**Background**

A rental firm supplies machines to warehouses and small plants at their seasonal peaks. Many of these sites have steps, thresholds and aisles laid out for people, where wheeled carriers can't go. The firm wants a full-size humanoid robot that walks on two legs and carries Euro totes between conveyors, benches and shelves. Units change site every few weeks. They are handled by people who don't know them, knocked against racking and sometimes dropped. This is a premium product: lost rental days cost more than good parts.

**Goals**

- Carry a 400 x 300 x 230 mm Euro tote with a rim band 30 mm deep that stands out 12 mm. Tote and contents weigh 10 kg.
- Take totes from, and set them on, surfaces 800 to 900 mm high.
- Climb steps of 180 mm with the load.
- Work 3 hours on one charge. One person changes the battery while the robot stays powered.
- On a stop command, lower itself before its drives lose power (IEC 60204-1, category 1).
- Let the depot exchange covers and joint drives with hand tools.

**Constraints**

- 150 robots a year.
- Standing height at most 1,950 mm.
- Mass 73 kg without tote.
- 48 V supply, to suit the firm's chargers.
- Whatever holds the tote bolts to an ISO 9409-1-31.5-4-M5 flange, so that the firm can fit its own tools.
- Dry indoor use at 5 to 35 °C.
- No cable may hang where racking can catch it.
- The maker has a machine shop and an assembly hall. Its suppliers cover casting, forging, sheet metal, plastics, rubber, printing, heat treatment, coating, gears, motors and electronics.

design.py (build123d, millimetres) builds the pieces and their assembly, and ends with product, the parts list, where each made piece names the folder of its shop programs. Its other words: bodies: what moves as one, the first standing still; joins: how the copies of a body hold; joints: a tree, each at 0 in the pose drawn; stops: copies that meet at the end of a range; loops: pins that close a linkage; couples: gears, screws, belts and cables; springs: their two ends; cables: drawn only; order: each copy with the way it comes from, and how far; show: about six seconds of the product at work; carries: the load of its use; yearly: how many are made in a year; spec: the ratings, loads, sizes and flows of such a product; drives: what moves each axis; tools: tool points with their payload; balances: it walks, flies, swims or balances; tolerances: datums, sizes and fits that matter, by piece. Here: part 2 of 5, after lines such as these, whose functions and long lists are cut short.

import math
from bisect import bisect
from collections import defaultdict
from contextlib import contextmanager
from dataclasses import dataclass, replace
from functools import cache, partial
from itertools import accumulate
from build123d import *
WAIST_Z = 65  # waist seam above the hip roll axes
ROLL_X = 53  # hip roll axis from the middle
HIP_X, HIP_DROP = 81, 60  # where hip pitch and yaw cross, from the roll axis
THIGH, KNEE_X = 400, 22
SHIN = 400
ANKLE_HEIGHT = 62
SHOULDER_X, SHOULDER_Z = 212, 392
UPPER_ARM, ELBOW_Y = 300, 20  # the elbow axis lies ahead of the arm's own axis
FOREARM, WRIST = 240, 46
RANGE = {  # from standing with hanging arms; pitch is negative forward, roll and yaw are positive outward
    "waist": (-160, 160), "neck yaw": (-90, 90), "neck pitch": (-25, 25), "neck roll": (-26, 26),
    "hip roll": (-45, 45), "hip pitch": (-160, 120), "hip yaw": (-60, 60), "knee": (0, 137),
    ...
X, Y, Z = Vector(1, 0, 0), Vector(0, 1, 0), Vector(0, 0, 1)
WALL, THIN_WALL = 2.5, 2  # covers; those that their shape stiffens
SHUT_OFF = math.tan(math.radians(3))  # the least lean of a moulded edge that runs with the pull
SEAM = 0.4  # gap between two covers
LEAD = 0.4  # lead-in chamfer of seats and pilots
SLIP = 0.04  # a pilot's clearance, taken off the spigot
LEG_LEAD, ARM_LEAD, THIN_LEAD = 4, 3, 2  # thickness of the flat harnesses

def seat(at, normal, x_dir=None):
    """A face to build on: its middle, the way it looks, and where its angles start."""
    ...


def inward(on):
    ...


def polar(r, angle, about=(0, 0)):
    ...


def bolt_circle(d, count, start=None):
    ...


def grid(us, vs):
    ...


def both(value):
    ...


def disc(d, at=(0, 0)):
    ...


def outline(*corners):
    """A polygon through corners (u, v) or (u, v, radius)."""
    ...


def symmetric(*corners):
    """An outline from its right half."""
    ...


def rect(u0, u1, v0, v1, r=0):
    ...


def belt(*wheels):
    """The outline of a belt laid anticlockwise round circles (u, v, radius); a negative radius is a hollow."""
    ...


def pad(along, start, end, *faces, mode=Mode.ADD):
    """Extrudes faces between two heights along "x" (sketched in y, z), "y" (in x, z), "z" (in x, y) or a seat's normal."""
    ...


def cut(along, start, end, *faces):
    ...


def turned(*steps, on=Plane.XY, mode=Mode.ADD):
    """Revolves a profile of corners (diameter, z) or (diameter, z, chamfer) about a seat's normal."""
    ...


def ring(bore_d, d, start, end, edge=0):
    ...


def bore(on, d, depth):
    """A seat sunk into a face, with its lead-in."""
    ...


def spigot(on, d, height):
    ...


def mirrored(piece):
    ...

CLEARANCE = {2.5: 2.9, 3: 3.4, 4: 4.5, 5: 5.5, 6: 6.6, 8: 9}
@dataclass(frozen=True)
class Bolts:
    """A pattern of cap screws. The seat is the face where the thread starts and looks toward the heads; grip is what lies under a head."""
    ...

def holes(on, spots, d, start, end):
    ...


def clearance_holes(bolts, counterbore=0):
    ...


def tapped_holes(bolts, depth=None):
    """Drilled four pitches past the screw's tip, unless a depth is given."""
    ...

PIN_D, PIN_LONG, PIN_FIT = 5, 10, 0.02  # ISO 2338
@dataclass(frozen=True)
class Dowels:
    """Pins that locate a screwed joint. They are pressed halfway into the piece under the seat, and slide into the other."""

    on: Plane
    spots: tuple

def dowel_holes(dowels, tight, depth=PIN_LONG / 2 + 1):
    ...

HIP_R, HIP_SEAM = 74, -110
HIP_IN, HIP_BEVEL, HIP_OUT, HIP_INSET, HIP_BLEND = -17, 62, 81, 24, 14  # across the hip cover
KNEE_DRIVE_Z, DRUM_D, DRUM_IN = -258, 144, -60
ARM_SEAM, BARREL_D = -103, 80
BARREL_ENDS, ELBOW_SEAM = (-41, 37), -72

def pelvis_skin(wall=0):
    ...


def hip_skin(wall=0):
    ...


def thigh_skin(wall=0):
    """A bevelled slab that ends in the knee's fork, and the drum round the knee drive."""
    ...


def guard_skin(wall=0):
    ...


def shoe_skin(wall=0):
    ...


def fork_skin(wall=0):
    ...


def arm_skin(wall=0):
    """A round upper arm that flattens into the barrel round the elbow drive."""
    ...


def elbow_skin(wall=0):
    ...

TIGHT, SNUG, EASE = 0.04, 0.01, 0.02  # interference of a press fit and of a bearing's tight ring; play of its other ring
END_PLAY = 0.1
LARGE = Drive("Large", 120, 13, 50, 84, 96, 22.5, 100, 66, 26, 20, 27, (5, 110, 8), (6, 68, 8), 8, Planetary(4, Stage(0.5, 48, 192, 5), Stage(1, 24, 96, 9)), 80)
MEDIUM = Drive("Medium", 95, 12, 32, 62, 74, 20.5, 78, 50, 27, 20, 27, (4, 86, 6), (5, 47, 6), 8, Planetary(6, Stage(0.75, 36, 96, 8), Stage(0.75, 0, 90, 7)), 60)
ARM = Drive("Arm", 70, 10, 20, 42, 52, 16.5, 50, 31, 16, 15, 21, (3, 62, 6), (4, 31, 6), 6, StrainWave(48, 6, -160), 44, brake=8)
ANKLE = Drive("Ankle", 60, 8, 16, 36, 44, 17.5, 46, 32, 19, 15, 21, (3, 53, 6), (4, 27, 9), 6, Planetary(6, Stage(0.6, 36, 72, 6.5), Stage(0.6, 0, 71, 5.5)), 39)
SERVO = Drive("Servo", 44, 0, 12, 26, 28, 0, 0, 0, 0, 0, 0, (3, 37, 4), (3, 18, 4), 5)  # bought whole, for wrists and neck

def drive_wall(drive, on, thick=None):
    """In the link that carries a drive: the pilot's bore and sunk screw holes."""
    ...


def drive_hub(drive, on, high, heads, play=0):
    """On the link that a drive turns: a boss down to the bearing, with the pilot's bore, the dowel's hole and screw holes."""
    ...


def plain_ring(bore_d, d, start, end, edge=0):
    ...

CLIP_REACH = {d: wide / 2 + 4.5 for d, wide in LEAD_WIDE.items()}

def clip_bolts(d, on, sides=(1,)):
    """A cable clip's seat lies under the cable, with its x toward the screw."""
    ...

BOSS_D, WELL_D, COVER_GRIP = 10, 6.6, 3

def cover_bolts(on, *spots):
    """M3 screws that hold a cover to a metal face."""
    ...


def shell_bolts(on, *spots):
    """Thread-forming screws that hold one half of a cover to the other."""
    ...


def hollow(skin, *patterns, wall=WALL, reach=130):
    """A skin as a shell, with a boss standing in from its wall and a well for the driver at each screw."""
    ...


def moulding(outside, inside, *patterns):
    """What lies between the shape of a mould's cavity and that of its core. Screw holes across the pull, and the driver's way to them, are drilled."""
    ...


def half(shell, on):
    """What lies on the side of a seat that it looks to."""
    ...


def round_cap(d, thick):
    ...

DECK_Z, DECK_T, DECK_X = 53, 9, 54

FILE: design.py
BULKHEAD_Y, BULKHEAD_T = 65, 10
CRADLE_Y, CRADLE_T, CRADLE_R = BULKHEAD_Y - 1, 10, 49
WAIST_FACE = 7  # the waist drive's output above the seam
WAIST_HUB = seat((0, 0, WAIST_Z + WAIST_FACE), -Z)
ROLL_WALL = seat((0, CRADLE_Y - CRADLE_T, 0), Y, -Z)
ROLL_HUBS = [seat((s * ROLL_X, ROLL_WALL.origin.Y, 0), Y, -s * X) for s in (1, -1)]
SUNK_HUB = 11  # under the sunk heads on a medium drive's output
DECK_BOLTS = [Bolts(Plane.XY.offset(DECK_Z), grid((-46, -28, 28, 46), [y]), 5, 4, 16) for y in both(BULKHEAD_Y + BULKHEAD_T / 2)]
DECK_DOWELS = [Dowels(bolts.on, grid(both(37), [bolts.spots[0][1]])) for bolts in DECK_BOLTS]
HOOD_BOLTS = [Bolts(Plane.XY.offset(DECK_Z + DECK_T), grid(both(14), [y]), 3, 2.6, 8) for y in both(71)]
IMU_SEAT = seat((0, -BULKHEAD_Y - BULKHEAD_T, 0), -Y)
IMU_BOLTS = Bolts(IMU_SEAT, grid(both(19), [0]), 3, 3, 8)


def make_pelvis_deck():
    with BuildPart() as piece:
        pad("z", DECK_Z, DECK_Z + DECK_T, rect(*both(DECK_X), *both(BULKHEAD_Y + BULKHEAD_T + 1), 4))
        drive_hub(MEDIUM, WAIST_HUB, WAIST_HUB.origin.Z - DECK_Z, SUNK_HUB)
        for deck, dowels, hood in zip(DECK_BOLTS, DECK_DOWELS, HOOD_BOLTS):
            clearance_holes(deck, 5)
            dowel_holes(dowels, tight=False, depth=DECK_T)
            tapped_holes(hood, DECK_T)
    return piece.part


def bulkhead(side):
    pad("y", side * BULKHEAD_Y, side * (BULKHEAD_Y + BULKHEAD_T), symmetric((66, -33, 14), (80.5, -19, 8), (80.5, 22, 14), (DECK_X, DECK_Z)))
    cut("y", side * BULKHEAD_Y, side * (BULKHEAD_Y + BULKHEAD_T), rect(-18, 18, 22, 46, 8))
    tapped_holes(DECK_BOLTS[side > 0])
    dowel_holes(DECK_DOWELS[side > 0], tight=True)


def make_rear_bulkhead():
    with BuildPart() as piece:
        bulkhead(1)
        for hub in ROLL_HUBS:
            drive_hub(MEDIUM, hub, BULKHEAD_Y + BULKHEAD_T - hub.origin.Y, SUNK_HUB)
        cut("y", 0, 90, rect(80.5, 90, -30, 30), rect(-90, -80.5, -30, 30))
    return piece.part


def make_front_bulkhead():
    with BuildPart() as piece:
        bulkhead(-1)
        for x in both(ROLL_X):
            pad("y", -BULKHEAD_Y, -CRADLE_Y, disc(23.5, (x, 0)))
            spigot(seat((x, -CRADLE_Y, 0), Y), 20 - EASE, 9)  # bearing 6904 slides on
        tapped_holes(IMU_BOLTS, BULKHEAD_T)
    return piece.part


def pelvis_sides(side):
    end, eave = BULKHEAD_Y + 0.5, 52
    with BuildPart() as inside:
        add(pelvis_skin(WALL))
        pad("x", -150, 150, symmetric((end, -150), (end, eave, 6), (SEAM / 4, eave + end * SHUT_OFF)))
        pad("z", 0, 100, disc(105))
    return half(pelvis_skin(), seat((0, side * SEAM / 2, 0), side * Y)), inside.part


def make_front_pelvis_cover():
    return moulding(*pelvis_sides(-1), HOOD_BOLTS[0])


def make_rear_pelvis_cover():
    return moulding(*pelvis_sides(1), HOOD_BOLTS[1])


# ---------------------------------------------------------------- hip: the cradle swings with the roll drive and holds the pitch drive
PITCH_X = CRADLE_R + LARGE.length
PITCH_WALL = seat((PITCH_X, 0, -HIP_DROP), X, -Z)
CUP_D, CUP_RIM, CUP_FLANGE = 127, 150, 8
CUP_BORE, CAP_RELIEF = LARGE.d + 1, 0.8  # the plates' edges are relieved over the drive's cap, so that only the cup's flange bears on them
CUP_SPOTS = grid(both(36), both(CRADLE_Y - CRADLE_T / 2))
CUP_BOLTS = Bolts(PITCH_WALL.offset(-LARGE.length), CUP_SPOTS, 6, CUP_FLANGE, 20)
CUP_DOWELS = [Dowels(CUP_BOLTS.on, grid(both(27), [y])) for y in both(CRADLE_Y - CRADLE_T / 2)]
CRADLE_BOTTOM, CRADLE_HEEL, HEEL_R, SHEET = -110, 28, 20, 1.52
CRADLE_COVER_BOLTS = Bolts(seat((0, 0, CRADLE_BOTTOM), -Z), grid([CRADLE_HEEL + 3], both(CRADLE_Y - CRADLE_T / 2)), 3, SHEET, 8)
CRADLE_ROLLS = [(0, 0, CRADLE_R + 0.3), (CRADLE_HEEL - 0.4, CRADLE_BOTTOM + HEEL_R, HEEL_R)]  # the cover is rolled round these
COVER_START = 15
PITCH_HUB = seat((PITCH_X - HIP_X, 0, 0), X, Z)
BRACKET_X = PITCH_HUB.origin.X + LARGE.plate + 1
BRACKET_T, BRACKET_RIB, BRACKET_Y, BRACKET_FOOT, BRACKET_FILLET, PITCH_HEADS, YAW_HEADS = 11, 18, 34, 14, 10, 9, 19
YAW_SEAT = seat((0, 0, -100), Z, -X)
FOOT_Z = YAW_SEAT.origin.Z + MEDIUM.plate + 1
HIP_COVER_BOLTS = cover_bolts(seat((0, BRACKET_Y, FOOT_Z + BRACKET_FOOT / 2), Y), (16, 0), (46, 0))
HIP_PEG, HIP_CLIP = seat((BRACKET_X + BRACKET_T, 0, 34), X), seat((BRACKET_X + BRACKET_T, 0, -42), X)


def cradle_plate(side):
    faces = side * (CRADLE_Y - CRADLE_T), side * CRADLE_Y
    pad("y", *faces, belt((0, 0, CRADLE_R), (CRADLE_HEEL, CRADLE_BOTTOM + HEEL_R, HEEL_R), (CRADLE_R - 1, CRADLE_BOTTOM + 1, 1)))
    cut("y", *faces, outline((-4, -57, 7), (40, -45, 7), (40, -86, 7), (16, -86, 7)))
    cut(CUP_BOLTS.on, -CAP_RELIEF, 0, disc(CUP_BORE))
    tapped_holes(CUP_BOLTS)
    dowel_holes(CUP_DOWELS[side > 0], tight=True)
    tapped_holes(CRADLE_COVER_BOLTS)


@cache
def make_left_roll_plate():
    with BuildPart() as piece:
        cradle_plate(1)
        drive_wall(MEDIUM, ROLL_WALL, CRADLE_T)
    return piece.part


def make_right_roll_plate():
    return mirrored(make_left_roll_plate())


@cache
def make_left_idler_plate():
    with BuildPart() as piece:
        cradle_plate(-1)
        bore(seat((0, -CRADLE_Y, 0), -Y), 37 - SNUG, 9)  # bearing 6904
        cut("y", -CRADLE_Y, 0, disc(34), *(disc(16, at) for at in bolt_circle(66, 8, 0)[1:7]))
    return piece.part


def make_right_idler_plate():
    return mirrored(make_left_idler_plate())


def make_cradle_cover():
    face = lambda more: belt(*((u, v, r + more) for u, v, r in (*CRADLE_ROLLS, (55, CRADLE_BOTTOM + 5, 5))))
    with BuildPart() as piece:
        pad("y", *both(CRADLE_Y), face(SHEET) - face(0))
        cut("y", *both(CRADLE_Y), outline((0, 0), (CRADLE_R - 0.5, -100), (CRADLE_R - 0.5, -120), (80, -120), polar(80, COVER_START)))
        clearance_holes(CRADLE_COVER_BOLTS)
    return piece.part


def make_pitch_cup():
    deep = -LARGE.length
    with BuildPart() as piece:
        turned((0, LARGE.plate), (CUP_D, LARGE.plate, 1), (CUP_D, deep + CUP_FLANGE), (CUP_RIM, deep + CUP_FLANGE, LEAD), (CUP_RIM, deep, LEAD), (CUP_BORE, deep, LEAD), (CUP_BORE, 0), (0, 0))
        cut("z", deep, deep + CUP_FLANGE, rect(-60, 60, CRADLE_Y, 80), rect(-60, 60, -80, -CRADLE_Y))
        drive_wall(LARGE, Plane.XY)
        holes("z", CUP_SPOTS, CLEARANCE[CUP_BOLTS.m], deep, deep + CUP_FLANGE)
        for dowels in CUP_DOWELS:
            dowel_holes(replace(dowels, on=Plane.XY.offset(deep)), tight=False)
    return piece.part


def make_hip_bracket():
    """An angle that carries the robot on one leg: two ribs run down its back, and a fillet fills its corner."""
    outer, top, nose = BRACKET_X + BRACKET_T, FOOT_Z + BRACKET_FOOT, MEDIUM.race / 2
    rib = [(14, FOOT_Z), (BRACKET_Y, FOOT_Z), (BRACKET_Y, -20, 6), (20, -20, 6), (20, -38, 8), (14, -48, 8)]
    with BuildPart() as piece:
        pad("x", BRACKET_X, outer, symmetric((BRACKET_Y, FOOT_Z), (BRACKET_Y, -55, 30), (43, -25, 40), (43, 43, 42.5)))
        pad("x", outer, BRACKET_X + BRACKET_RIB, *(outline(*((s * c[0], *c[1:]) for c in rib)) for s in (1, -1)))
        pad("z", FOOT_Z, top, outline((outer, -BRACKET_Y), (outer, BRACKET_Y), (-nose, BRACKET_Y, nose), (-nose, -BRACKET_Y, nose)))
        pad("y", *both(BRACKET_Y), outline((30, top), (BRACKET_X, top, BRACKET_FILLET), (BRACKET_X, -60), (outer, -60), (outer, FOOT_Z)))
        drive_hub(LARGE, PITCH_HUB, outer - PITCH_HUB.origin.X, PITCH_HEADS)
        drive_hub(MEDIUM, YAW_SEAT, top - YAW_SEAT.origin.Z, YAW_HEADS)
        cut("x", BRACKET_X - BRACKET_FILLET, outer, rect(-7, 7, top + 2, -47, 4))  # cable window
        cut(HIP_PEG, -5, 0, disc(6.5))
        tapped_holes(clip_bolts(LEG_LEAD, HIP_CLIP, (1, -1)))
        for side in (1, -1):
            tapped_holes(replace(HIP_COVER_BOLTS, on=seat((0, side * BRACKET_Y, HIP_COVER_BOLTS.on.origin.Z), side * Y)))
    return piece.part


@cache
def make_left_hip_cover():
    """A peg in the bracket takes knocks off its two screws."""
    with BuildPart() as piece:
        add(hollow(hip_skin, HIP_COVER_BOLTS, wall=THIN_WALL))
        turned((0, -4), (6.2, -4, 0.8), (6.2, 0), (9, 0), (14, HIP_OUT - 1 - HIP_PEG.origin.X), (0, HIP_OUT - 1 - HIP_PEG.origin.X), on=HIP_PEG)
    return piece.part


def make_right_hip_cover():
    return mirrored(make_left_hip_cover())


# ---------------------------------------------------------------- thigh and knee
FORK_HALF, CHEEK_T, CHEEK_R, KNEE_PIN_D, KNEE_SPIGOT = 31, 10, 24, 20, 6.5
KNEE_HUB_D, KNEE_BOSS, KNEE_HEAD = 34, 2, (26, 3)
PLATE_X, CHEEK_X = KNEE_X + FORK_HALF, KNEE_X - FORK_HALF
KNEE_WALL = seat((24, 0, KNEE_DRIVE_Z), X, Z)
BRIDGE_Z, WINDOW_Z, SPLIT_X, LID_X = -330, -342, 47, DRUM_IN + WALL
# Crank and lug stand KNEE_LEAD from dead centre at both ends of the knee's range. There the lever is 16.5, the peak torque pulls the link with 18 kN,
# and its bushes bear 91 N/mm2 of the 140 that they may.
KNEE_ARM, KNEE_LEAD, LINK_X, LINK_T, LUG_R, OVERRUN = 45, (180 - RANGE["knee"][1]) / 2, 14, 10, 16, 2
LUG = polar(KNEE_ARM, 90 + KNEE_LEAD)
LINK_LONG, LINK_GAP, LINK_WAIST, EYE_R = THIGH + KNEE_DRIVE_Z, 0.5, 9, 16.5
KNEE_BUSH = (KNEE_PIN_D, 23, 10, 31, 1.5)
PIN_GRIP = SLIP + 0.03  # a ground pin's seat, under its nominal size
SHIN_HALF, RIB_T, RIB_Y, POST_KEY, KEY_D = FORK_HALF - KNEE_BUSH[4] - END_PLAY, 23, (12.5, 23), 3, 10
KEY_PLACE = 0.04  # true position of the posts' keys and of their bores
# Outside the link's slot the shin's hub reaches into the thigh plate, so that it backs the whole shank of its bush: 14.9 kN of the peak pull, 92 N/mm2.
KNEE_HUB_X = LINK_X + LINK_T + LINK_GAP + KNEE_BUSH[2] - KNEE_BUSH[4]
KNEE_SEATS = seat((KNEE_HUB_X, 0, 0), X), seat((-SHIN_HALF, 0, 0), -X)
# At the end of its range the hollow of the shin lies down on a buffer. Squatting without power puts 1.7 kN on it, 5 N/mm2; in a fall the shin meets
# the two lips of the buffer's seat one degree further on, while the link is still clear of the knee pin.
BEAM_X, SHIN_HOLLOW = 14, (110, -72, -102)
ANVIL_X = KNEE_X - BEAM_X, KNEE_WALL.origin.X + LARGE.plate
BUFFER, BUFFER_AT = (24, 14, 5), 168  # width, length, thickness; where on the hollow it bears
BUFFER_PROUD, BUFFER_BULGE, BUFFER_LIP = 1.6, 3.5, 2.5
BUFFER_WAY = BUFFER_AT + RANGE["knee"][1]
BUFFER_FACE = seat((Pos(sum(ANVIL_X) / 2, 0, -THIGH) * Rot(RANGE["knee"][1], 0, 0) * Pos(0, *polar(-SHIN_HOLLOW[2] - 0.3, BUFFER_AT, SHIN_HOLLOW))).position, Vector(0, *polar(1, BUFFER_WAY)))
CALF_FUSE = ("Calf fuse", seat((KNEE_WALL.origin.X, *polar(70, 52, (0, KNEE_DRIVE_Z))), -X, Vector(0, *polar(1, -38))), 0, 0)
HEAD_BOLTS = Bolts(Plane.YZ.offset(PLATE_X), grid(both(30), (-121, -135, -149)), 6, CHEEK_T, 20)
HEAD_DOWELS = Dowels(HEAD_BOLTS.on, grid(both(20), [-128]))
MOUNT_BOLTS = Bolts(Plane.YZ.offset(PLATE_X + POST_KEY), grid(both(28), [-193]), 5, CHEEK_T - POST_KEY, 20)
BRIDGE_BOLTS = Bolts(Plane.YZ.offset(KNEE_WALL.origin.X), grid((7, 21), [BRIDGE_Z]), 5, 36, 45)
CHEEK_BOLTS = Bolts(BRIDGE_BOLTS.on, grid((-7, -21), [BRIDGE_Z]), 5, 3, 16)
KNEE_BOLTS = Bolts(seat((CHEEK_X - KNEE_SPIGOT, 0, -THIGH), -X), ((0, 0),), 6, 3, 16)
THIGH_OUTER_BOLTS = cover_bolts(Plane.YZ.offset(PLATE_X + CHEEK_T), (0, -186), (0, -352))
THIGH_INNER_BOLTS = cover_bolts(seat((CHEEK_X - CHEEK_T, 0, -352), -X), (0, 0))
THIGH_SHELL_BOLTS = shell_bolts(seat((SPLIT_X, 0, 0), -X, -Y), (60, -124), (62, -152), (-59, -124))
LID_BOLTS = Bolts(seat((LID_X, 0, KNEE_DRIVE_Z), -X, Z), bolt_circle(130, 3), 2.2, 1.2, 6.5)
CAP_D, CAP_T, KNEE_CAP_X = 42, 1.5, 47
BROW = (-59.6, WINDOW_Z + 1.5, 1.2), (-52, WINDOW_Z - 12, 1.2)  # a lip that leans in over the knee's front window
THIGH_CLIP = seat((CHEEK_X, 21, -350), X, Vector(0, *polar(1, 138)))


def make_thigh_head():
    with BuildPart() as piece:
        pad("z", -155, YAW_SEAT.origin.Z + MEDIUM.plate, belt((0, 0, 51), (0, -1, 50.5), (PLATE_X - 3, -36, 3), (PLATE_X - 3, 36, 3), (0, 1, 50.5)))
        bore(seat((0, 0, -155), -Z), MEDIUM.d + 0.6, 155 + YAW_SEAT.origin.Z)
        drive_wall(MEDIUM, YAW_SEAT)
        tapped_holes(HEAD_BOLTS, 13)
        dowel_holes(HEAD_DOWELS, tight=True)
    return piece.part


def make_thigh_plate():
    """Two deep ribs, clear of all screws, stiffen it where it carries the leg alone. The knee mount's posts are keyed into it, and it holds the crank's outer bearing."""
    bridge, back = replace(BRIDGE_BOLTS, spots=BRIDGE_BOLTS.spots + CHEEK_BOLTS.spots), PLATE_X + CHEEK_T
    recess = PLATE_X + KNEE_HUB_X - SHIN_HALF
    rib = outline((back, HIP_SEAM - 3), (back + 5, HIP_SEAM - 3), (PLATE_X + RIB_T, -135, 30), (PLATE_X + RIB_T, -192, 100), (back + 4.5, -300, 40), (back, -322))
    with BuildPart() as piece:
        pad("x", PLATE_X, back, symmetric((CHEEK_R, -THIGH - CHEEK_R, 23.5), (28, BRIDGE_Z, 200), (37, -215, 200), (37, HIP_SEAM - 3, 6)))
        for s in (1, -1):
            pad("y", s * RIB_Y[0], s * RIB_Y[1], rib)
        cut("x", PLATE_X, back, *(rect(-10, 10, *z, 9) for z in ((-174, -126), (-236, -202), (-310, -280))))
        bore(seat((PLATE_X, 0, KNEE_DRIVE_Z), -X), KNEE_BUSH[1], CHEEK_T)
        holes("x", MOUNT_BOLTS.spots + bridge.spots, KEY_D, PLATE_X, PLATE_X + POST_KEY + 0.2)
        clearance_holes(HEAD_BOLTS)
        clearance_holes(MOUNT_BOLTS)
        clearance_holes(bridge, 10)
        dowel_holes(HEAD_DOWELS, tight=False)
        pad("x", back, back + KNEE_BOSS, disc(40, (0, -THIGH)))
        cut("x", PLATE_X, recess, disc(KNEE_HUB_D + 1, (0, -THIGH)))
        for x, out in ((recess, -X), (back + KNEE_BOSS, X)):
            bore(seat((x, 0, -THIGH), out), KNEE_PIN_D, CHEEK_T)
        tapped_holes(THIGH_OUTER_BOLTS, CHEEK_T)
    return piece.part


@cache
def make_left_knee_mount():
    """The shin's lug meets the hollow of its horn OVERRUN past the straight leg, which keeps the link from dead centre.
    Behind the horn an anvil seats the buffer, in line with the bridge's screws. An ear carries the calf's fuse."""
    face, lug = KNEE_WALL.origin.X, polar(KNEE_ARM, 90 + KNEE_LEAD - OVERRUN, (0, -THIGH))
    horn = polar(LUG_R + 5, KNEE_LEAD - OVERRUN, lug)
    (a, top), (b, _) = MOUNT_BOLTS.spots
    fuse, side_view = ear_bolts(*CALF_FUSE), lambda on, *at: tuple(on.from_local_coords(at))[1:]
    ear = side_view(fuse.on, *fuse.spots[1], 0)
    groove = BUFFER[1] / 2 + BUFFER_BULGE
    low, high, back = (side_view(BUFFER_FACE, 0, s * (groove + BUFFER_LIP), -depth) for s, depth in ((1, BUFFER_PROUD), (-1, BUFFER_PROUD), (-1, BUFFER[2] + 0.5)))
    with BuildPart() as piece:
        pad("x", face, face + LARGE.plate, belt((0, KNEE_DRIVE_Z, 63), (*ear, 6), (b, top, 8), (a, top, 8), (0, KNEE_DRIVE_Z, 63), (-21, BRIDGE_Z, 8),
                                                (*polar(3, 105, lug), -LUG_R + 1.5), (*horn, 6), (back[0] - 2, back[1] + 2, 2), (back[0] + 20, BRIDGE_Z, -20)))
        pad("x", face, face + LARGE.plate, outline((horn[0], horn[1] - 6), low, back, (horn[0], BRIDGE_Z)))
        pad("x", *ANVIL_X, outline(low, high, (*back, 7), (back[0], BRIDGE_Z - 8, 2), (8, BRIDGE_Z - 8, 2), (8, BRIDGE_Z - 20, 4)))
        cut("x", *ANVIL_X, outline(*((*side_view(BUFFER_FACE, 0, v, w), r) for v, w, r in
                                     ((-groove, 0, 0), (-groove, -BUFFER[2], BUFFER_BULGE), (groove, -BUFFER[2], BUFFER_BULGE), (groove, 0, 0)))))
        cut("x", face, face + LARGE.plate, disc(2 * LUG_R, lug))
        pad("x", face, PLATE_X, disc(15, (a, top)), disc(15, (b, top)), belt((7, BRIDGE_Z, 7.5), (21, BRIDGE_Z, 7.5)))
        for spot in MOUNT_BOLTS.spots + BRIDGE_BOLTS.spots:
            spigot(seat((PLATE_X, *spot), X), KEY_D - SLIP, POST_KEY)
        drive_wall(LARGE, KNEE_WALL)
        tapped_holes(MOUNT_BOLTS)
        clearance_holes(BRIDGE_BOLTS)
        clearance_holes(CHEEK_BOLTS, 5)
        tapped_holes(fuse, LARGE.plate)
    return piece.part


def make_right_knee_mount():
    return mirrored(make_left_knee_mount())


def make_knee_buffer():
    with BuildPart() as piece:  # 90 Shore A
        pad("z", 0, BUFFER[2], rect(*both(BUFFER[0] / 2), *both(BUFFER[1] / 2), 2))
    return piece.part


def make_knee_cheek():
    with BuildPart() as piece:
        pad("x", CHEEK_X - CHEEK_T, CHEEK_X, symmetric((CHEEK_R, -THIGH - CHEEK_R, 23.5), (29, BRIDGE_Z + 9, 7)))
        pad("x", CHEEK_X, KNEE_WALL.origin.X, belt((-21, BRIDGE_Z, 7), (21, BRIDGE_Z, 7)))
        tapped_holes(replace(CHEEK_BOLTS, spots=BRIDGE_BOLTS.spots + CHEEK_BOLTS.spots))
        bore(seat((CHEEK_X, 0, -THIGH), X), KNEE_PIN_D, KNEE_SPIGOT)
        clearance_holes(KNEE_BOLTS, 3)
        tapped_holes(THIGH_INNER_BOLTS, CHEEK_T)
        _, y, z = THIGH_CLIP.from_local_coords((CLIP_REACH[ARM_LEAD], 0, 0))
        holes("x", grid(both(y), [z]), 3, CHEEK_X - CHEEK_T, CHEEK_X)
    return piece.part


def make_knee_pin():
    """It ties the fork: its head lies on the thigh plate, and its screw draws its tip onto the floor of the cheek's eye. The thread in its head is for pulling it."""
    tip, neck, (head_d, head_t) = -FORK_HALF - KNEE_SPIGOT, FORK_HALF + CHEEK_T + KNEE_BOSS, KNEE_HEAD
    with BuildPart() as piece:
        turned((0, tip), (KNEE_PIN_D - SLIP, tip, LEAD), (KNEE_PIN_D - SLIP, neck), (head_d, neck), (head_d, neck + head_t, LEAD), (0, neck + head_t))
        for z, out in ((tip, -Z), (neck + head_t, Z)):
            tapped_holes(replace(KNEE_BOLTS, on=seat((0, 0, z), out)))
    return piece.part


CRANK_T = KNEE_X + LINK_X - KNEE_WALL.origin.X - LINK_GAP
STUB_D, STUB_LONG, WEB_T, WEB_KEY = 15, LINK_T + 2 * LINK_GAP, 5.5, 12
WEB_Z = CRANK_T + STUB_LONG
WEB_BOLTS = Bolts(Plane.XY.offset(WEB_Z + POST_KEY), ((0, 0),), 6, WEB_T - POST_KEY + STUB_LONG, 25)


def make_knee_crank():
    """With its web it makes a crankshaft that is borne on both sides of the link. The link never reaches the post that joins the two."""
    with BuildPart() as piece:
        pad("z", 2.5, CRANK_T, belt((0, 0, LARGE.race / 2), (22.5 - LARGE.pilot / 2, 0, 22)))
        pad("z", LARGE.plate + LINK_GAP, CRANK_T, belt((0, 0, LARGE.race / 2), (-KNEE_ARM, 0, 12)))
        drive_hub(LARGE, Plane.XY, CRANK_T, 4)
        pad("z", CRANK_T - 5, CRANK_T, disc(LARGE.hub))
        pad("z", CRANK_T, WEB_Z, belt((0, 0, 8.5), (17, 0, 9)))
        spigot(Plane.XY.offset(WEB_Z), WEB_KEY - SLIP, POST_KEY)
        spigot(seat((-KNEE_ARM, 0, CRANK_T), Z), STUB_D - EASE, STUB_LONG + WEB_T)
        tapped_holes(WEB_BOLTS)
    return piece.part


def make_crank_web():
    under = seat((0, 0, WEB_Z), -Z)
    with BuildPart() as piece:
        pad("z", WEB_Z, WEB_Z + WEB_T, belt((-KNEE_ARM, 0, 13), (0, 0, 16), (17, 0, 9), (0, 0, 16)))
        spigot(Plane.XY.offset(WEB_Z + WEB_T), STUB_D - EASE, STUB_LONG)
        bore(under, WEB_KEY, POST_KEY + 0.2)
        bore(seat((-KNEE_ARM, 0, WEB_Z), -Z), STUB_D, WEB_T)
        clearance_holes(WEB_BOLTS)
    return piece.part


def make_crank_sleeve():
    """The hardened running face of the crank's pin and of its outer journal."""
    return plain_ring(STUB_D, KNEE_PIN_D - SLIP, 0, STUB_LONG, LEAD)


def make_link_pin():
    return plain_ring(0, KNEE_PIN_D - SLIP, 0, LUG_WIDE, LEAD)


def make_knee_link():
    flank = LINK_WAIST / 2 + 20
    with BuildPart() as piece:
        pad("z", 0, LINK_T, belt((0, 0, EYE_R), (30, -flank, -20), (LINK_LONG - 30, -flank, -20), (LINK_LONG, 0, EYE_R), (LINK_LONG - 30, flank, -20), (30, flank, -20)))
        for x in (0, LINK_LONG):
            bore(seat((x, 0, LINK_T), Z), KNEE_BUSH[1], LINK_T)
    return piece.part


@cache
def thigh_shell():
    vents = [disc(3.6, (4 + 7.5 * i, -190 - 7.5 * k - 3.75 * abs(i))) for i in (-1, 0, 1) for k in range(7 - abs(i))]
    with BuildPart() as shell:
        add(hollow(thigh_skin, THIGH_OUTER_BOLTS, THIGH_INNER_BOLTS, THIGH_SHELL_BOLTS))
        cut("y", -100, 100, rect(CHEEK_X, PLATE_X, -460, WINDOW_Z, 9))
        pad("x", CHEEK_X - 1, PLATE_X + 1, belt(*BROW))
        cut("x", CHEEK_X - 14, PLATE_X + 14, disc(2 * CHEEK_R + 3, (0, -THIGH)))
        cut("x", KNEE_X - KNEE_CAP_X, KNEE_X, disc(12, (0, -THIGH)))
        cut("x", KNEE_X, KNEE_X + KNEE_CAP_X, disc(KNEE_HEAD[0] + 1, (0, -THIGH)))
        cut("y", -100, -50, *vents)
        for s in (1, -1):
            cut("x", KNEE_X + s * KNEE_CAP_X, KNEE_X + s * 60, disc(CAP_D + SEAM, (0, -THIGH)))
    return shell.part


@cache
def make_left_outer_thigh_shell():
    return half(thigh_shell(), Plane.YZ.offset(SPLIT_X))


@cache
def make_left_inner_thigh_shell():
    with BuildPart() as piece:
        add(half(thigh_shell(), seat((SPLIT_X, 0, 0), -X)))
        pad(LID_BOLTS.on, -7, 1, disc(DRUM_D - 6))
        cut(LID_BOLTS.on, 0, 9, disc(DRUM_D + 8))
        cut(LID_BOLTS.on, -8, 0, disc(LARGE.d + 2), *(disc(1.75, at) for at in LID_BOLTS.spots))
        cut(LID_BOLTS.on, -8, 0, rect(50, 80, -17, 17) & disc(DRUM_D - 5.4))  # for the knee drive's leads
    return piece.part


def make_right_outer_thigh_shell():
    return mirrored(make_left_outer_thigh_shell())


def make_right_inner_thigh_shell():
    return mirrored(make_left_inner_thigh_shell())


def make_knee_drive_lid():
    with BuildPart() as piece:
        turned((0, 0), (DRUM_D - 4, 0), (DRUM_D - 4, WALL, 1.2), (0, WALL))
        holes("z", LID_BOLTS.spots, 2.6, 0, WALL)
        holes("z", LID_BOLTS.spots, 4.8, LID_BOLTS.grip, WALL)
    return piece.part


def make_round_cap():
    return round_cap(CAP_D, CAP_T)


# ---------------------------------------------------------------- shin, ankle and foot
WEB_X, ANKLE_FACE, ANKLE_GAP, ANKLE_X = 4, 27, 15, 23
CALF_Z = (-163, -243)  # the upper drive's crank is outside, the lower one's inside
HEEL_ARM, HEEL_RISE, ROD_T, BALL_HALF = 53, 25, 7, 8
ROD_X, HEEL_X = 54, 48  # the rods lean in from the cranks to the heel
ANKLE_BUSH, LUG_WIDE = (12, 14, 8, 20, 1), 26
CROSS_HALF = ANKLE_GAP - ANKLE_BUSH[4] - END_PLAY
SHIN_CLIP = seat((-BEAM_X, 6, -32), -X, Z)
HEEL = polar(HEEL_ARM, HEEL_RISE)
CALF_WALLS = [seat((s * ANKLE_FACE, 0, z), s * X, Z) for s, z in zip((1, -1), CALF_Z)]
GUARD_BOLTS = Bolts(seat((-BEAM_X, 0, 0), -X, -Y), ((16, -40), (20, -304)), 3, 2.5, 8)
WASHER_T, HEEL_SHAFT_D = 1.6, 16  # the rod eyes' narrow necks are clamped on steel at both ends
CRANK_UNDER, CRANK_HEADS, CRANK_TIP = ANKLE.length - 2 * ANKLE_FACE + 0.9, 13, ROD_X - BALL_HALF - WASHER_T - ANKLE_FACE
POST_Y, POST_T, POST_X, FOOT_TOP, SOLE_T = 24, 9, 14, -44, 4
SOLE_Z = SOLE_T - ANKLE_HEIGHT
POST_BOLTS = [Bolts(seat((0, y, FOOT_TOP), -Z), grid(both(8), rows), 5, 4, 12) for y, rows in ((-POST_Y - POST_T / 2, [0]), (36, both(6)))]
SHOE_BOLTS = Bolts(seat((0, 0, FOOT_TOP), -Z), ((-22, 100), (22, 100), (0, -61)), 2.9, 3, 9.5)


@cache
def make_left_shin():
    (upper, lower), between = CALF_Z, sum(CALF_Z) / 2
    side = belt((0, 0, 21), (2, -100, 40), (-2, -232, 38), (-218, -365, -200), (0, -SHIN, 17), (117, -335, -100), (0, lower, 35),
                (90, (upper + lower) / 2, -62), (0, upper, 35), SHIN_HOLLOW)
    with BuildPart() as piece:
        pad("x", *both(BEAM_X), side)
        pad("x", *both(SHIN_HALF), disc(40))
        pad("x", SHIN_HALF, KNEE_HUB_X, disc(KNEE_HUB_D))
        pad("x", SHIN_HALF - LUG_WIDE, SHIN_HALF, belt((0, 0, 20), (*LUG, LUG_R)))
        pad("x", *both(ANKLE_X), belt((0, -SHIN, 16.5), (0, -356, 16.5)))
        for s in (1, -1):
            cut("x", s * WEB_X, s * BEAM_X, outline((-24, -50, 4), (5, -38, 4), (3, -72, 4), (-32, -104, 4)), outline((-31, -113, 4), (4, -82, 4), (15, -124, 4), (-31, -128, 4)),
                outline((-12, -288, 4), (20, -282, 4), (11, -335, 4), (-12, -335, 4)),
                outline((-33, between + 20, 4), (-8, between, 4), (-33, between - 20, 4)), outline((23, between + 11, 4), (8, between, 4), (23, between - 11, 4)))
        for wall in CALF_WALLS:
            pad(wall, BEAM_X - ANKLE_FACE, ANKLE.plate, disc(ANKLE.d + 7))
            bore(seat(wall.offset(-ANKLE_FACE - BEAM_X).origin, -wall.z_dir), ANKLE.d + 0.6, ANKLE_FACE + BEAM_X)
            drive_wall(ANKLE, wall)
        cut("y", -40, 40, rect(LINK_X - LINK_GAP, LINK_X + LINK_T + LINK_GAP, -10.5, 60, 3.3))  # slot for the knee link
        cut("y", -40, 40, rect(*both(ANKLE_GAP), -440, -355, 7))
        cut("x", -40, 40, disc(11, (-8, -112)))
        bore(seat((SHIN_HALF, *LUG), X), KNEE_PIN_D - PIN_GRIP, LUG_WIDE)
        for on in KNEE_SEATS:
            bore(on, KNEE_BUSH[1], 2 * SHIN_HALF)
        bore(seat((ANKLE_X, 0, -SHIN), X), ANKLE_BUSH[0] - PIN_GRIP, 2 * ANKLE_X)
        tapped_holes(GUARD_BOLTS)
        tapped_holes(clip_bolts(ARM_LEAD, SHIN_CLIP))
    return piece.part


def make_right_shin():
    return mirrored(make_left_shin())


@cache
def make_left_shin_guard():
    edge = outline((-33, 40), (-24, -30, 100), (-36, -120, 200), (-36, -265, 100), (-20, -335, 40), (-19, -360), (40, -360), (40, 40))
    with BuildPart() as room:
        add(guard_skin(2))
        cut(GUARD_BOLTS.on, 0, GUARD_BOLTS.grip, *(rect(0, 70, v - 6, v + 6) for _, v in GUARD_BOLTS.spots))
    with BuildPart() as piece:
        add(guard_skin())
        add(room.part, mode=Mode.SUBTRACT)
        cut("x", -40, 40, edge)
        pad(GUARD_BOLTS.on, 0, GUARD_BOLTS.grip, *(outline((u - 6, v - 6, 5.5), (u + 13, v - 6), (u + 13, v + 6), (u - 6, v + 6, 5.5)) for u, v in GUARD_BOLTS.spots))
        clearance_holes(GUARD_BOLTS)
    return piece.part


def make_right_shin_guard():
    return mirrored(make_left_shin_guard())


def make_ankle_crank():
    """Its arm stands out far enough to swing over the other drive's cap."""
    with BuildPart() as piece:
        pad("z", 0, CRANK_UNDER, disc(ANKLE.race - 1))
        pad("z", CRANK_UNDER, CRANK_TIP, belt((0, 0, 19.5), (HEEL_ARM, 0, 9)))
        drive_hub(ANKLE, Plane.XY, CRANK_TIP, CRANK_HEADS)
        holes("z", [(HEEL_ARM, 0)], 6, 0, CRANK_TIP)
    return piece.part


def rod_span(wall):
    """From a rod's eye at the heel to that on the crank."""
    return wall.z_dir * (ROD_X - HEEL_X) + Z * (SHIN + wall.origin.Z)


def ankle_rod(wall, bow, deep):
    """A fluted shank, bowed backward from the line of its eyes."""
    long, plain, flute = rod_span(wall).length, 30, (5.5, 0.8)
    spine = Edge.make_three_point_arc((0, 0), (long / 2, bow), (long, 0))
    with BuildPart() as piece:
        with BuildSketch() as shank:
            SlotArc(spine, deep)
            with Locations((0, 0), (long, 0)):
                Circle(12.5)
            fillet(shank.vertices().filter_by_position(Axis.X, 1, long - 1), 24)
        extrude(amount=ROD_T / 2, both=True)
        with BuildSketch(Plane.XY.offset(-ROD_T / 2), Plane.XY.offset(ROD_T / 2)):
            SlotArc(spine.trim(plain / long, 1 - plain / long), flute[0])
        extrude(amount=flute[1], both=True, mode=Mode.SUBTRACT)
        for x in (0, long):
            bore(seat((x, 0, ROD_T / 2), Z), 19 - TIGHT, ROD_T)
    return piece.part


def make_long_ankle_rod():
    """Its bow passes the lower drive's cap, however far the foot rolls."""
    return ankle_rod(CALF_WALLS[0], 12, 12)


def make_short_ankle_rod():
    return ankle_rod(CALF_WALLS[1], 7, 11)


def make_rod_eye_race():
    with BuildPart() as piece:
        ring(0, 19, -2.5, 2.5, 0.3)
        Sphere(8.05, mode=Mode.SUBTRACT)
    return piece.part

def make_rod_eye_ball():
    with BuildPart() as piece:
        Sphere(8)
        Cylinder(4.3, 2 * BALL_HALF)
        Hole(3.05)
    return piece.part


def make_ankle_cross():
    """Its journals lie along z; the pitch pin goes through its two bushes along x."""
    d, end, shoulder = ANKLE_BUSH[0] - SLIP, POST_Y + POST_T - 1, POST_Y - ANKLE_BUSH[4] - END_PLAY
    with BuildPart() as piece:
        steps = [(0, end), (d, end, LEAD), (d, shoulder), (16, shoulder), (16, 11), (35, 11, 1)]
        turned(*steps, *((d, -z, *edge) for d, z, *edge in reversed(steps)))
        cut("z", -12, 12, rect(CROSS_HALF, 20, -20, 20), rect(-20, -CROSS_HALF, -20, 20))
        for s in (1, -1):
            bore(seat((s * CROSS_HALF, 0, 0), s * X), ANKLE_BUSH[1], 2 * CROSS_HALF)
    return piece.part


def make_toe_post():
    with BuildPart() as piece:
        pad("y", -POST_Y, -POST_Y - POST_T, symmetric((POST_X, FOOT_TOP), (POST_X, POST_X, POST_X - 0.5)))
        pad("y", -POST_Y, -39, rect(*both(POST_X), FOOT_TOP, -30))
        bore(seat((0, -POST_Y, 0), Y), ANKLE_BUSH[1], POST_T)
        tapped_holes(POST_BOLTS[0])
    return piece.part


def make_heel_post():
    with BuildPart() as piece:
        pad("x", *both(POST_X), outline((POST_Y, FOOT_TOP), (48, FOOT_TOP), (48, -30, 6), (38, -18, 8), (38, 4, 10), (66, 18, 11.5), (49.5, 41, 11.5), (POST_Y, 15, 4)))
        bore(seat((POST_X, *HEEL), X), HEEL_SHAFT_D, 2 * POST_X)
        bore(seat((0, POST_Y, 0), -Y), ANKLE_BUSH[1], POST_T)
        tapped_holes(POST_BOLTS[1])
    return piece.part


def make_heel_shaft():
    """The cross bar of the heel's T, pressed into the post up to its collar. It tapers to the rod eyes without a step."""
    d, tip, end = HEEL_SHAFT_D + TIGHT, 9.5, HEEL_X - BALL_HALF
    with BuildPart() as piece:
        turned((0, -end), (tip, -end), (d, -POST_X - 6), (d, POST_X), (18, POST_X), (18, POST_X + 2), (tip, end), (0, end))
        for s in (1, -1):
            cut("z", s * end, s * (end - 13), disc(6))
    return piece.part


def make_ankle_pin():
    return plain_ring(0, ANKLE_BUSH[0] - SLIP, 0, 2 * ANKLE_X - 1, 0.8)


def make_foot_plate():
    with BuildPart() as piece:
        pad("z", SOLE_Z, FOOT_TOP, belt((0, -126, 33), (0, -102, 41), (0, 38, 29), (0, -102, 41)))
        cut("x", -50, 50, rect(-20, 22, -80, -51, 7))  # the arch
        pad("z", FOOT_TOP, FOOT_TOP + 10, *(belt((x, -85, 5), (x, 36, 5)) for x in both(23)))  # two ribs bridge it
        cut("z", FOOT_TOP - 10, FOOT_TOP, rect(-22, 22, -146, -110, 12), rect(-16, 16, -90, -44, 8))
        for bolts in POST_BOLTS:
            clearance_holes(bolts, 12)
        holes(SHOE_BOLTS.on, SHOE_BOLTS.spots, 3.4, 0, SHOE_BOLTS.grip)
        holes(SHOE_BOLTS.on, SHOE_BOLTS.spots, WELL_D, SHOE_BOLTS.grip, 15)
    return piece.part


def make_shoe():
    with BuildPart() as room:
        add(shoe_skin(THIN_WALL))
        holes(SHOE_BOLTS.on, SHOE_BOLTS.spots, 8, -40, 0)
    with BuildPart() as piece:
        add(shoe_skin())
        add(room.part, mode=Mode.SUBTRACT)
        cut("z", -40, 0, rect(-26, 26, -40, 53, 12))
        cut("x", -60, 60, outline((-32, -64), (28, -64), (20, -49, 8), (-18, -49, 10)))
        holes(SHOE_BOLTS.on, SHOE_BOLTS.spots, 2.3, -9, 0)
    return piece.part


def key_holes(*patterns):
    """The foot's screws are reached through the soles."""
    for bolts in patterns:
        holes(inward(Plane.XY), bolts.spots, 9, -SOLE_T, 0)


def make_toe_sole():
    with BuildPart() as piece:
        pad("z", 0, SOLE_T, belt((0, -133, 40), (0, -105, 48), (32, -38, 9), (-32, -38, 9), (0, -105, 48)))
        key_holes(SHOE_BOLTS, *POST_BOLTS)
    return piece.part


def make_heel_sole():
    with BuildPart() as piece:
        pad("z", 0, SOLE_T, symmetric((37, 26, 6), (37, 75, 30)))
        key_holes(SHOE_BOLTS, *POST_BOLTS)
    return piece.part


# ---------------------------------------------------------------- shoulder and upper arm
SHOULDER_FACE = 150  # the pitch drive's output, from the middle
SHOULDER_HUB = seat((SHOULDER_FACE - SHOULDER_X, 0, 0), X, Y)
BARREL_FACE, BARREL_R, NECK_HALF = 31, 36.5, 24  # the roll and elbow drives lie across the arm
CHEEK_IN, CHEEK_OUT, CHEEK_HEADS, BASE_HEADS = BARREL_FACE + ARM.plate + 1, 45, 10, 15
SHOULDER_ROLL = seat((0, -BARREL_FACE, 0), -Y, -X)
FORK_HUB = seat(SHOULDER_ROLL.origin, -Y, Z)
ARM_YAW = seat((0, 0, -68), Z, Y)
NECK_X = SHOULDER_HUB.origin.X + ARM.plate + 1
BARREL_BOLTS = [Bolts(seat((NECK_X + 4, -30, s * NECK_HALF), s * Z), ((0, 0),), 3, THIN_WALL, 8) for s in (1, -1)]
FORK_OUT, FORK_TOP, FORK_WIDE, FORK_FILLET, FORK_GROOVE = 47, -47.5, 22, 6.5, 4.5
FORK_COVER_BOLTS = Bolts(seat((0, -FORK_OUT, 0), -Y), grid(both(13), [FORK_TOP]), 3, THIN_WALL, 8)
FORK_CLIP = seat((0, -27, FORK_TOP), Z)
FORK_SHELL_BOLTS = shell_bolts(seat((0, 0, -53), Y), (-31, 0), (31, 0))
SHOULDER_CAP_D, CAP_SEAT = 60, 52
TUBE_D, TUBE_END, PLUG_LONG, PLUG_SCREWS, PLUG_PINS = 75, -203, 32, 7, 24
PLUG_BOLTS = [Bolts(seat((*polar(ARM.d / 2 + 0.28, a), TUBE_END + PLUG_SCREWS), Vector(*polar(1, a)), Z), ((0, 0),), 3, 2.22, 8) for a in (0, 180)]
SLEEVE_BOLTS = [Bolts(seat((0, s * (ARM.d / 2 + 0.28), TUBE_END + PLUG_SCREWS), s * Y, Z), ((0, 0),), 3, 3.6, 10) for s in (-1, 1)]
PLUG_DOWEL = Dowels(seat((0, TUBE_D / 2, TUBE_END + PLUG_PINS), Y, Z), ((0, 0),))  # it clocks the elbow, and takes the yaw drive's peak torque as 1.8 kN
ELBOW_WALL = seat((BARREL_FACE, -ELBOW_Y, -UPPER_ARM), X, Z)
ELBOW_HUB = seat((BARREL_FACE, 0, 0), X, Z)


def make_shoulder_link():
    with BuildPart() as piece:
        pad("y", -BARREL_FACE - ARM.plate, -BARREL_FACE, disc(2 * BARREL_R), rect(NECK_X, 0, *both(NECK_HALF)))
        fillet(piece.edges().filter_by(Axis.Y).filter_by_position(Axis.X, -35, -20), 8)
        pad("x", NECK_X, NECK_X + 8, outline((-BARREL_FACE, -NECK_HALF), (24, -NECK_HALF, 20), (24, NECK_HALF, 20), (-BARREL_FACE, NECK_HALF)))
        drive_hub(ARM, SHOULDER_HUB, BASE_HEADS, BASE_HEADS)
        drive_wall(ARM, SHOULDER_ROLL)
        for bolts in BARREL_BOLTS:
            tapped_holes(bolts)
    return piece.part


def make_shoulder_barrel():
    front, rear = -BARREL_ENDS[1], -BARREL_ENDS[0]
    with BuildPart() as piece:
        pad("y", front, rear, disc(BARREL_D), rect(NECK_X, 0, *both(NECK_HALF + THIN_WALL)))
        fillet(piece.edges().filter_by(Axis.Y).filter_by_position(Axis.X, -35, -20), 8)
        cut("y", front, rear, disc(BARREL_D - 2 * THIN_WALL))
        cut("y", front, rear - 2, outline((-60, -NECK_HALF), (-32, -NECK_HALF), (-24, -28.5), (-24, 28.5), (-32, NECK_HALF), (-60, NECK_HALF)))
        for bolts in BARREL_BOLTS:
            clearance_holes(bolts)
    return piece.part


def make_shoulder_fork():
    """The arm's weight bends its cheek flatwise, so no screw goes through the cheek's span, and a fillet leads it into the deep base."""
    base = ARM_YAW.origin.Z + ARM.plate + 1
    with BuildPart() as piece:
        pad("y", -FORK_OUT, -CHEEK_IN, symmetric((FORK_WIDE, base), (FORK_WIDE, -50, 20), (25, -36, 30), (25, 24, 23.5)))
        pad("z", base, FORK_TOP, symmetric((FORK_WIDE, -FORK_OUT), (FORK_WIDE, FORK_WIDE, FORK_WIDE - 0.5)))
        pad("x", *both(FORK_WIDE), outline((-30, FORK_TOP), (-CHEEK_IN, FORK_TOP, FORK_FILLET), (-CHEEK_IN, -38), (-FORK_OUT, -38), (-FORK_OUT, base)))
        cut("x", -30, 30, outline((-FORK_OUT, -51), (-FORK_OUT, base), (4 - FORK_OUT, base)))
        drive_hub(ARM, FORK_HUB, FORK_OUT - BARREL_FACE, CHEEK_HEADS)
        drive_hub(ARM, ARM_YAW, FORK_TOP - ARM_YAW.origin.Z, BASE_HEADS)
        cut("y", -FORK_OUT, 2 - FORK_OUT, rect(*both(FORK_GROOVE), -42, 0))  # cable groove and window
        cut("y", -FORK_OUT, -30, rect(*both(FORK_GROOVE), FORK_TOP + 0.5, -36, 3.3))
        tapped_holes(FORK_COVER_BOLTS)
        tapped_holes(clip_bolts(ARM_LEAD, FORK_CLIP, (1, -1)), FORK_TOP - base)
    return piece.part


@cache
def fork_shell():
    with BuildPart() as shell:
        add(hollow(fork_skin, FORK_COVER_BOLTS, FORK_SHELL_BOLTS))
        cut("y", -BARREL_ENDS[1] - 0.6, 0.6 - BARREL_ENDS[0], outline((-70, -45), (33, -45, 38), (40, -12), (70, -8), (70, 70), (-70, 70)))
        cut("y", -70, -CAP_SEAT, disc(SHOULDER_CAP_D + SEAM))
        cut("y", CAP_SEAT + 0.3, 70, disc(24))
        holes("y", ((0, -72), (33, -24)), 5, 38, 70)
    return shell.part


@cache
def make_left_front_fork_cover():
    return half(fork_shell(), seat((0, 0, 0), -Y))


@cache
def make_left_rear_fork_cover():
    return half(fork_shell(), seat((0, 0, 0), Y))


def make_right_front_fork_cover():
    return mirrored(make_left_front_fork_cover())


def make_right_rear_fork_cover():
    return mirrored(make_left_rear_fork_cover())


def make_shoulder_cap():
    return round_cap(SHOULDER_CAP_D, CAP_T)


def make_arm_tube():
    end = TUBE_END - ARM_YAW.origin.Z
    with BuildPart() as piece:
        turned((0, ARM.plate), (TUBE_D, ARM.plate, 0.8), (TUBE_D, end, LEAD), (ARM.d + 0.6, end, LEAD), (ARM.d + 0.6, 0), (0, 0))
        drive_wall(ARM, Plane.XY)
        for along in "xy":
            cut(along, -50, 50, disc(CLEARANCE[3], (0, end + PLUG_SCREWS)))
        cut("x", 0, 50, disc(PIN_D + PIN_FIT, (0, end + PLUG_PINS)))
    return piece.part


def make_arm_ring():
    return plain_ring(TUBE_D + 0.2, 81, ARM_SEAM - 2.6, ARM_SEAM + 2.2, 0.4)


def elbow_ring(more=0):
    return belt((-ELBOW_Y, -UPPER_ARM, BARREL_R + more), (6, -256, 6 + more), (-14, -256, 6 + more))


@cache
def make_left_elbow_bracket():
    with BuildPart() as piece:
        pad("z", TUBE_END - 5, TUBE_END, disc(TUBE_D - 1))
        spigot(Plane.XY.offset(TUBE_END), ARM.d + 0.6 - SLIP, PLUG_LONG)
        cut("z", TUBE_END - 5, 0, disc(40))
        cut("z", TUBE_END, 0, disc(56))
        pad("x", 22, BARREL_FACE + 0.5, outline((-16, -263), (12, -263), (12, TUBE_END - 5, 3.3), (16, TUBE_END - 5), (16, TUBE_END - 3), (-19.5, TUBE_END - 3),
                                          (-19.5, TUBE_END - 5), (-16, TUBE_END - 5, 3.3)))
        pad("x", BARREL_FACE, BARREL_FACE + ARM.plate, elbow_ring())
        drive_wall(ARM, ELBOW_WALL)
        for bolts in PLUG_BOLTS + SLEEVE_BOLTS:
            tapped_holes(bolts, 10)
        dowel_holes(PLUG_DOWEL, tight=True, depth=12)
    return piece.part


def make_right_elbow_bracket():
    return mirrored(make_left_elbow_bracket())


@cache
def arm_shell():
    with BuildPart() as shell:
        add(hollow(arm_skin))
        for z in (TUBE_END + 1, ARM_SEAM - 16):  # lands on the tube
            ring(TUBE_D + 0.04, 79, z, z + 12)
        cut("x", BARREL_FACE - 0.3, 50, elbow_ring(0.3))
        cut("x", -50, -30, disc(61, (-ELBOW_Y, -UPPER_ARM)))
        cut("x", -50, 50, disc(7, (0, PLUG_BOLTS[0].on.origin.Z)))
        for bolts in SLEEVE_BOLTS:
            clearance_holes(bolts, 5)
    return shell.part


ARM_SPLIT = outline((0, 0), (0, -235), (-ELBOW_Y, -UPPER_ARM), (-ELBOW_Y, -360), (-90, -360), (-90, 0))


@cache
def make_left_front_arm_cover():
    with BuildPart() as piece:
        add(arm_shell())
        pad("x", -60, 60, ARM_SPLIT, mode=Mode.INTERSECT)
    return piece.part


@cache
def make_left_rear_arm_cover():
    with BuildPart() as piece:
        add(arm_shell())
        cut("x", -60, 60, ARM_SPLIT)
    return piece.part


def make_right_front_arm_cover():
    return mirrored(make_left_front_arm_cover())


def make_right_rear_arm_cover():
    return mirrored(make_left_rear_arm_cover())


# ---------------------------------------------------------------- forearm, wrist and claw
TWIST_WALL = seat((0, 0, -88), Z, -X)
TWIST_HUB = seat((0, ELBOW_Y, TWIST_WALL.origin.Z), Z, -X)
TWIST_HEADS, SERVO_HEADS, SERVO_R = 24, 6, 23
# The forearm turns on the fork's post in two bearings 31 apart, a 6807 and the servo's own. They take the payload's tilting moment, 19 N m with
# the arm level, as 0.6 kN each and twice that at a footfall; the 6807 bears 3.8 kN at rest.
TWIST_BALL, FOREARM_TOP, FORK_BASE = (35, 47, 7), -58, (-53, -42)
TWIST_SEAT = TWIST_BALL[1] - 2 * SNUG  # N7, which stays tight in warm aluminium
ELBOW_COVER_BOLTS = cover_bolts(Plane.YZ.offset(CHEEK_OUT), (20, -17), (-16, -21))
ELBOW_CLIP = seat((CHEEK_OUT, *polar(20, -75)), X, Vector(0, *polar(1, 195)))
ELBOW_SHELL_BOLTS = shell_bolts(seat((0, 43.5, -45), -X), (0, 0), (-2.5, -13))
WELL_MOUTHS = (39, -10), (29, -25)  # those screws' wells leave the skin at a slant: each is opened from where 1 of lip is left, toward this angle
WRIST_WALL = seat((18, 0, -185), X, Z)
SPINE_X, SPINE_Y, SPINE_T, KNUCKLE_X, KNUCKLE_R, WRIST_PIN_D = WRIST_WALL.origin.X + SERVO.plate, 27, 7, -17, 9, 8
SPINE_R, SPINE_END, LEVER, LEVER_X, EAR_T, WRIST_LINK_T = 31, -146, 19, SPINE_X + 5.5, 5, 3
WRIST_LINK, WRIST_PIN_HOLE = FOREARM + WRIST_WALL.origin.Z, WRIST_PIN_D - 0.03
FOREARM_COVER_BOLTS = cover_bolts(Plane.YZ.offset(SPINE_X + SPINE_T), (0, -84)), cover_bolts(Plane.YZ.offset(SPINE_X), (4, -219))
FOREARM_SHELL_BOLTS = shell_bolts(seat((0, 0, -152), -X), (-23, 0), (23, 0))
WRIST_ROLL = seat((0, -21, -WRIST), -Y, Z)
HAND_HUB = seat((0, -21, 0), -Y, Z)
BAR_Z, HAND_Y, PALM_Z, PALM_T, SENSOR_D, SENSOR_LONG = -22, -33, -38, 7, 52, 24
COWL_BOLTS = Bolts(seat((0, KNUCKLE_R, BAR_Z + 3), Y), grid(both(13), [0]), 3, WALL, 8)
WRIST_CAP_BOLTS = Bolts(seat((0, HAND_Y, 0), -Y, Z), grid([0], both(15.8)), 2.5, 2, 6)
SENSOR_BOLTS = Bolts(Plane.XY.offset(PALM_Z), bolt_circle(36, 4), 4, PALM_T, 12)
CLAW_BOLTS = Bolts(seat((0, 0, PALM_Z - SENSOR_LONG), -Z), bolt_circle(31.5, 4), 5, 5, 12)  # ISO 9409-1-31.5-4-M5
PAD_W, PAD_T, SLEEVE_D = 9, 2, 7
CLAW_ENDS, RIM_IN, RIM_DOWN, RIM_BAND, RIM_OUT = (-124, -24), 36, 73, 30, 12  # the tote's rim lies RIM_IN inside and RIM_DOWN below the wrist's axis


@cache
def make_left_elbow_fork():
    """Its post reaches down through the forearm's bearing to the twist servo."""
    (base, top), hub = FORK_BASE, TWIST_HUB.origin.Z
    journal = FOREARM_TOP - TWIST_BALL[2] - 2
    with BuildPart() as piece:
        pad("x", CHEEK_IN, CHEEK_OUT, outline((-2, base, 6), (35, base, 6), (35, -35, 20), (20, 23, 20), (-23, 23, 22), (-23, -22, 14), (-2, -42)))
        pad("z", base, top, outline((CHEEK_IN, -2), (CHEEK_IN, 35), (28, 35, 20), (8, 38, 20), (-18, 38, 17.9), (-18, 2, 17.9), (8, 2, 20), (28, -2, 20)))
        spigot(seat((0, ELBOW_Y, base), -Z), TWIST_BALL[0] - EASE, base - journal)
        pad(TWIST_HUB, 0, journal - hub, disc(SERVO.race - 1))
        drive_hub(ARM, ELBOW_HUB, CHEEK_OUT - BARREL_FACE, CHEEK_HEADS)
        drive_hub(SERVO, TWIST_HUB, top - hub, TWIST_HEADS)
        cut("x", CHEEK_IN, CHEEK_OUT, belt((*polar(28, -75), 3.5), (*polar(39, -75), 3.5)))  # cable window
        for bolts in (ELBOW_COVER_BOLTS, clip_bolts(THIN_LEAD, ELBOW_CLIP)):
            tapped_holes(bolts, CHEEK_OUT - CHEEK_IN)
    return piece.part


def make_right_elbow_fork():
    return mirrored(make_left_elbow_fork())


@cache
def elbow_shell():
    with BuildPart() as shell:
        add(hollow(elbow_skin, ELBOW_COVER_BOLTS, ELBOW_SHELL_BOLTS))
        cut("x", BARREL_ENDS[0] - 0.6, BARREL_ENDS[1] + 0.6, outline((-60, -68), (-12, -68), (4, -42), (30, -30), (70, -12), (70, 60), (-60, 60)))
        for s in (1, -1):
            cut("x", s * CAP_SEAT, s * 70, disc(CAP_D + SEAM))
        for spot, (start, way) in zip(ELBOW_SHELL_BOLTS.spots, WELL_MOUTHS):
            cut(ELBOW_SHELL_BOLTS.on, start, 60, Pos(spot) * Rot(0, 0, way) * rect(0, WELL_D, *both(WELL_D / 2 - 0.2)))
    return shell.part


@cache
def make_left_outer_elbow_cover():
    return half(elbow_shell(), Plane.YZ)


@cache
def make_left_inner_elbow_cover():
    return half(elbow_shell(), seat((0, 0, 0), -X))


def make_right_outer_elbow_cover():
    return mirrored(make_left_outer_elbow_cover())


def make_right_inner_elbow_cover():
    return mirrored(make_left_inner_elbow_cover())
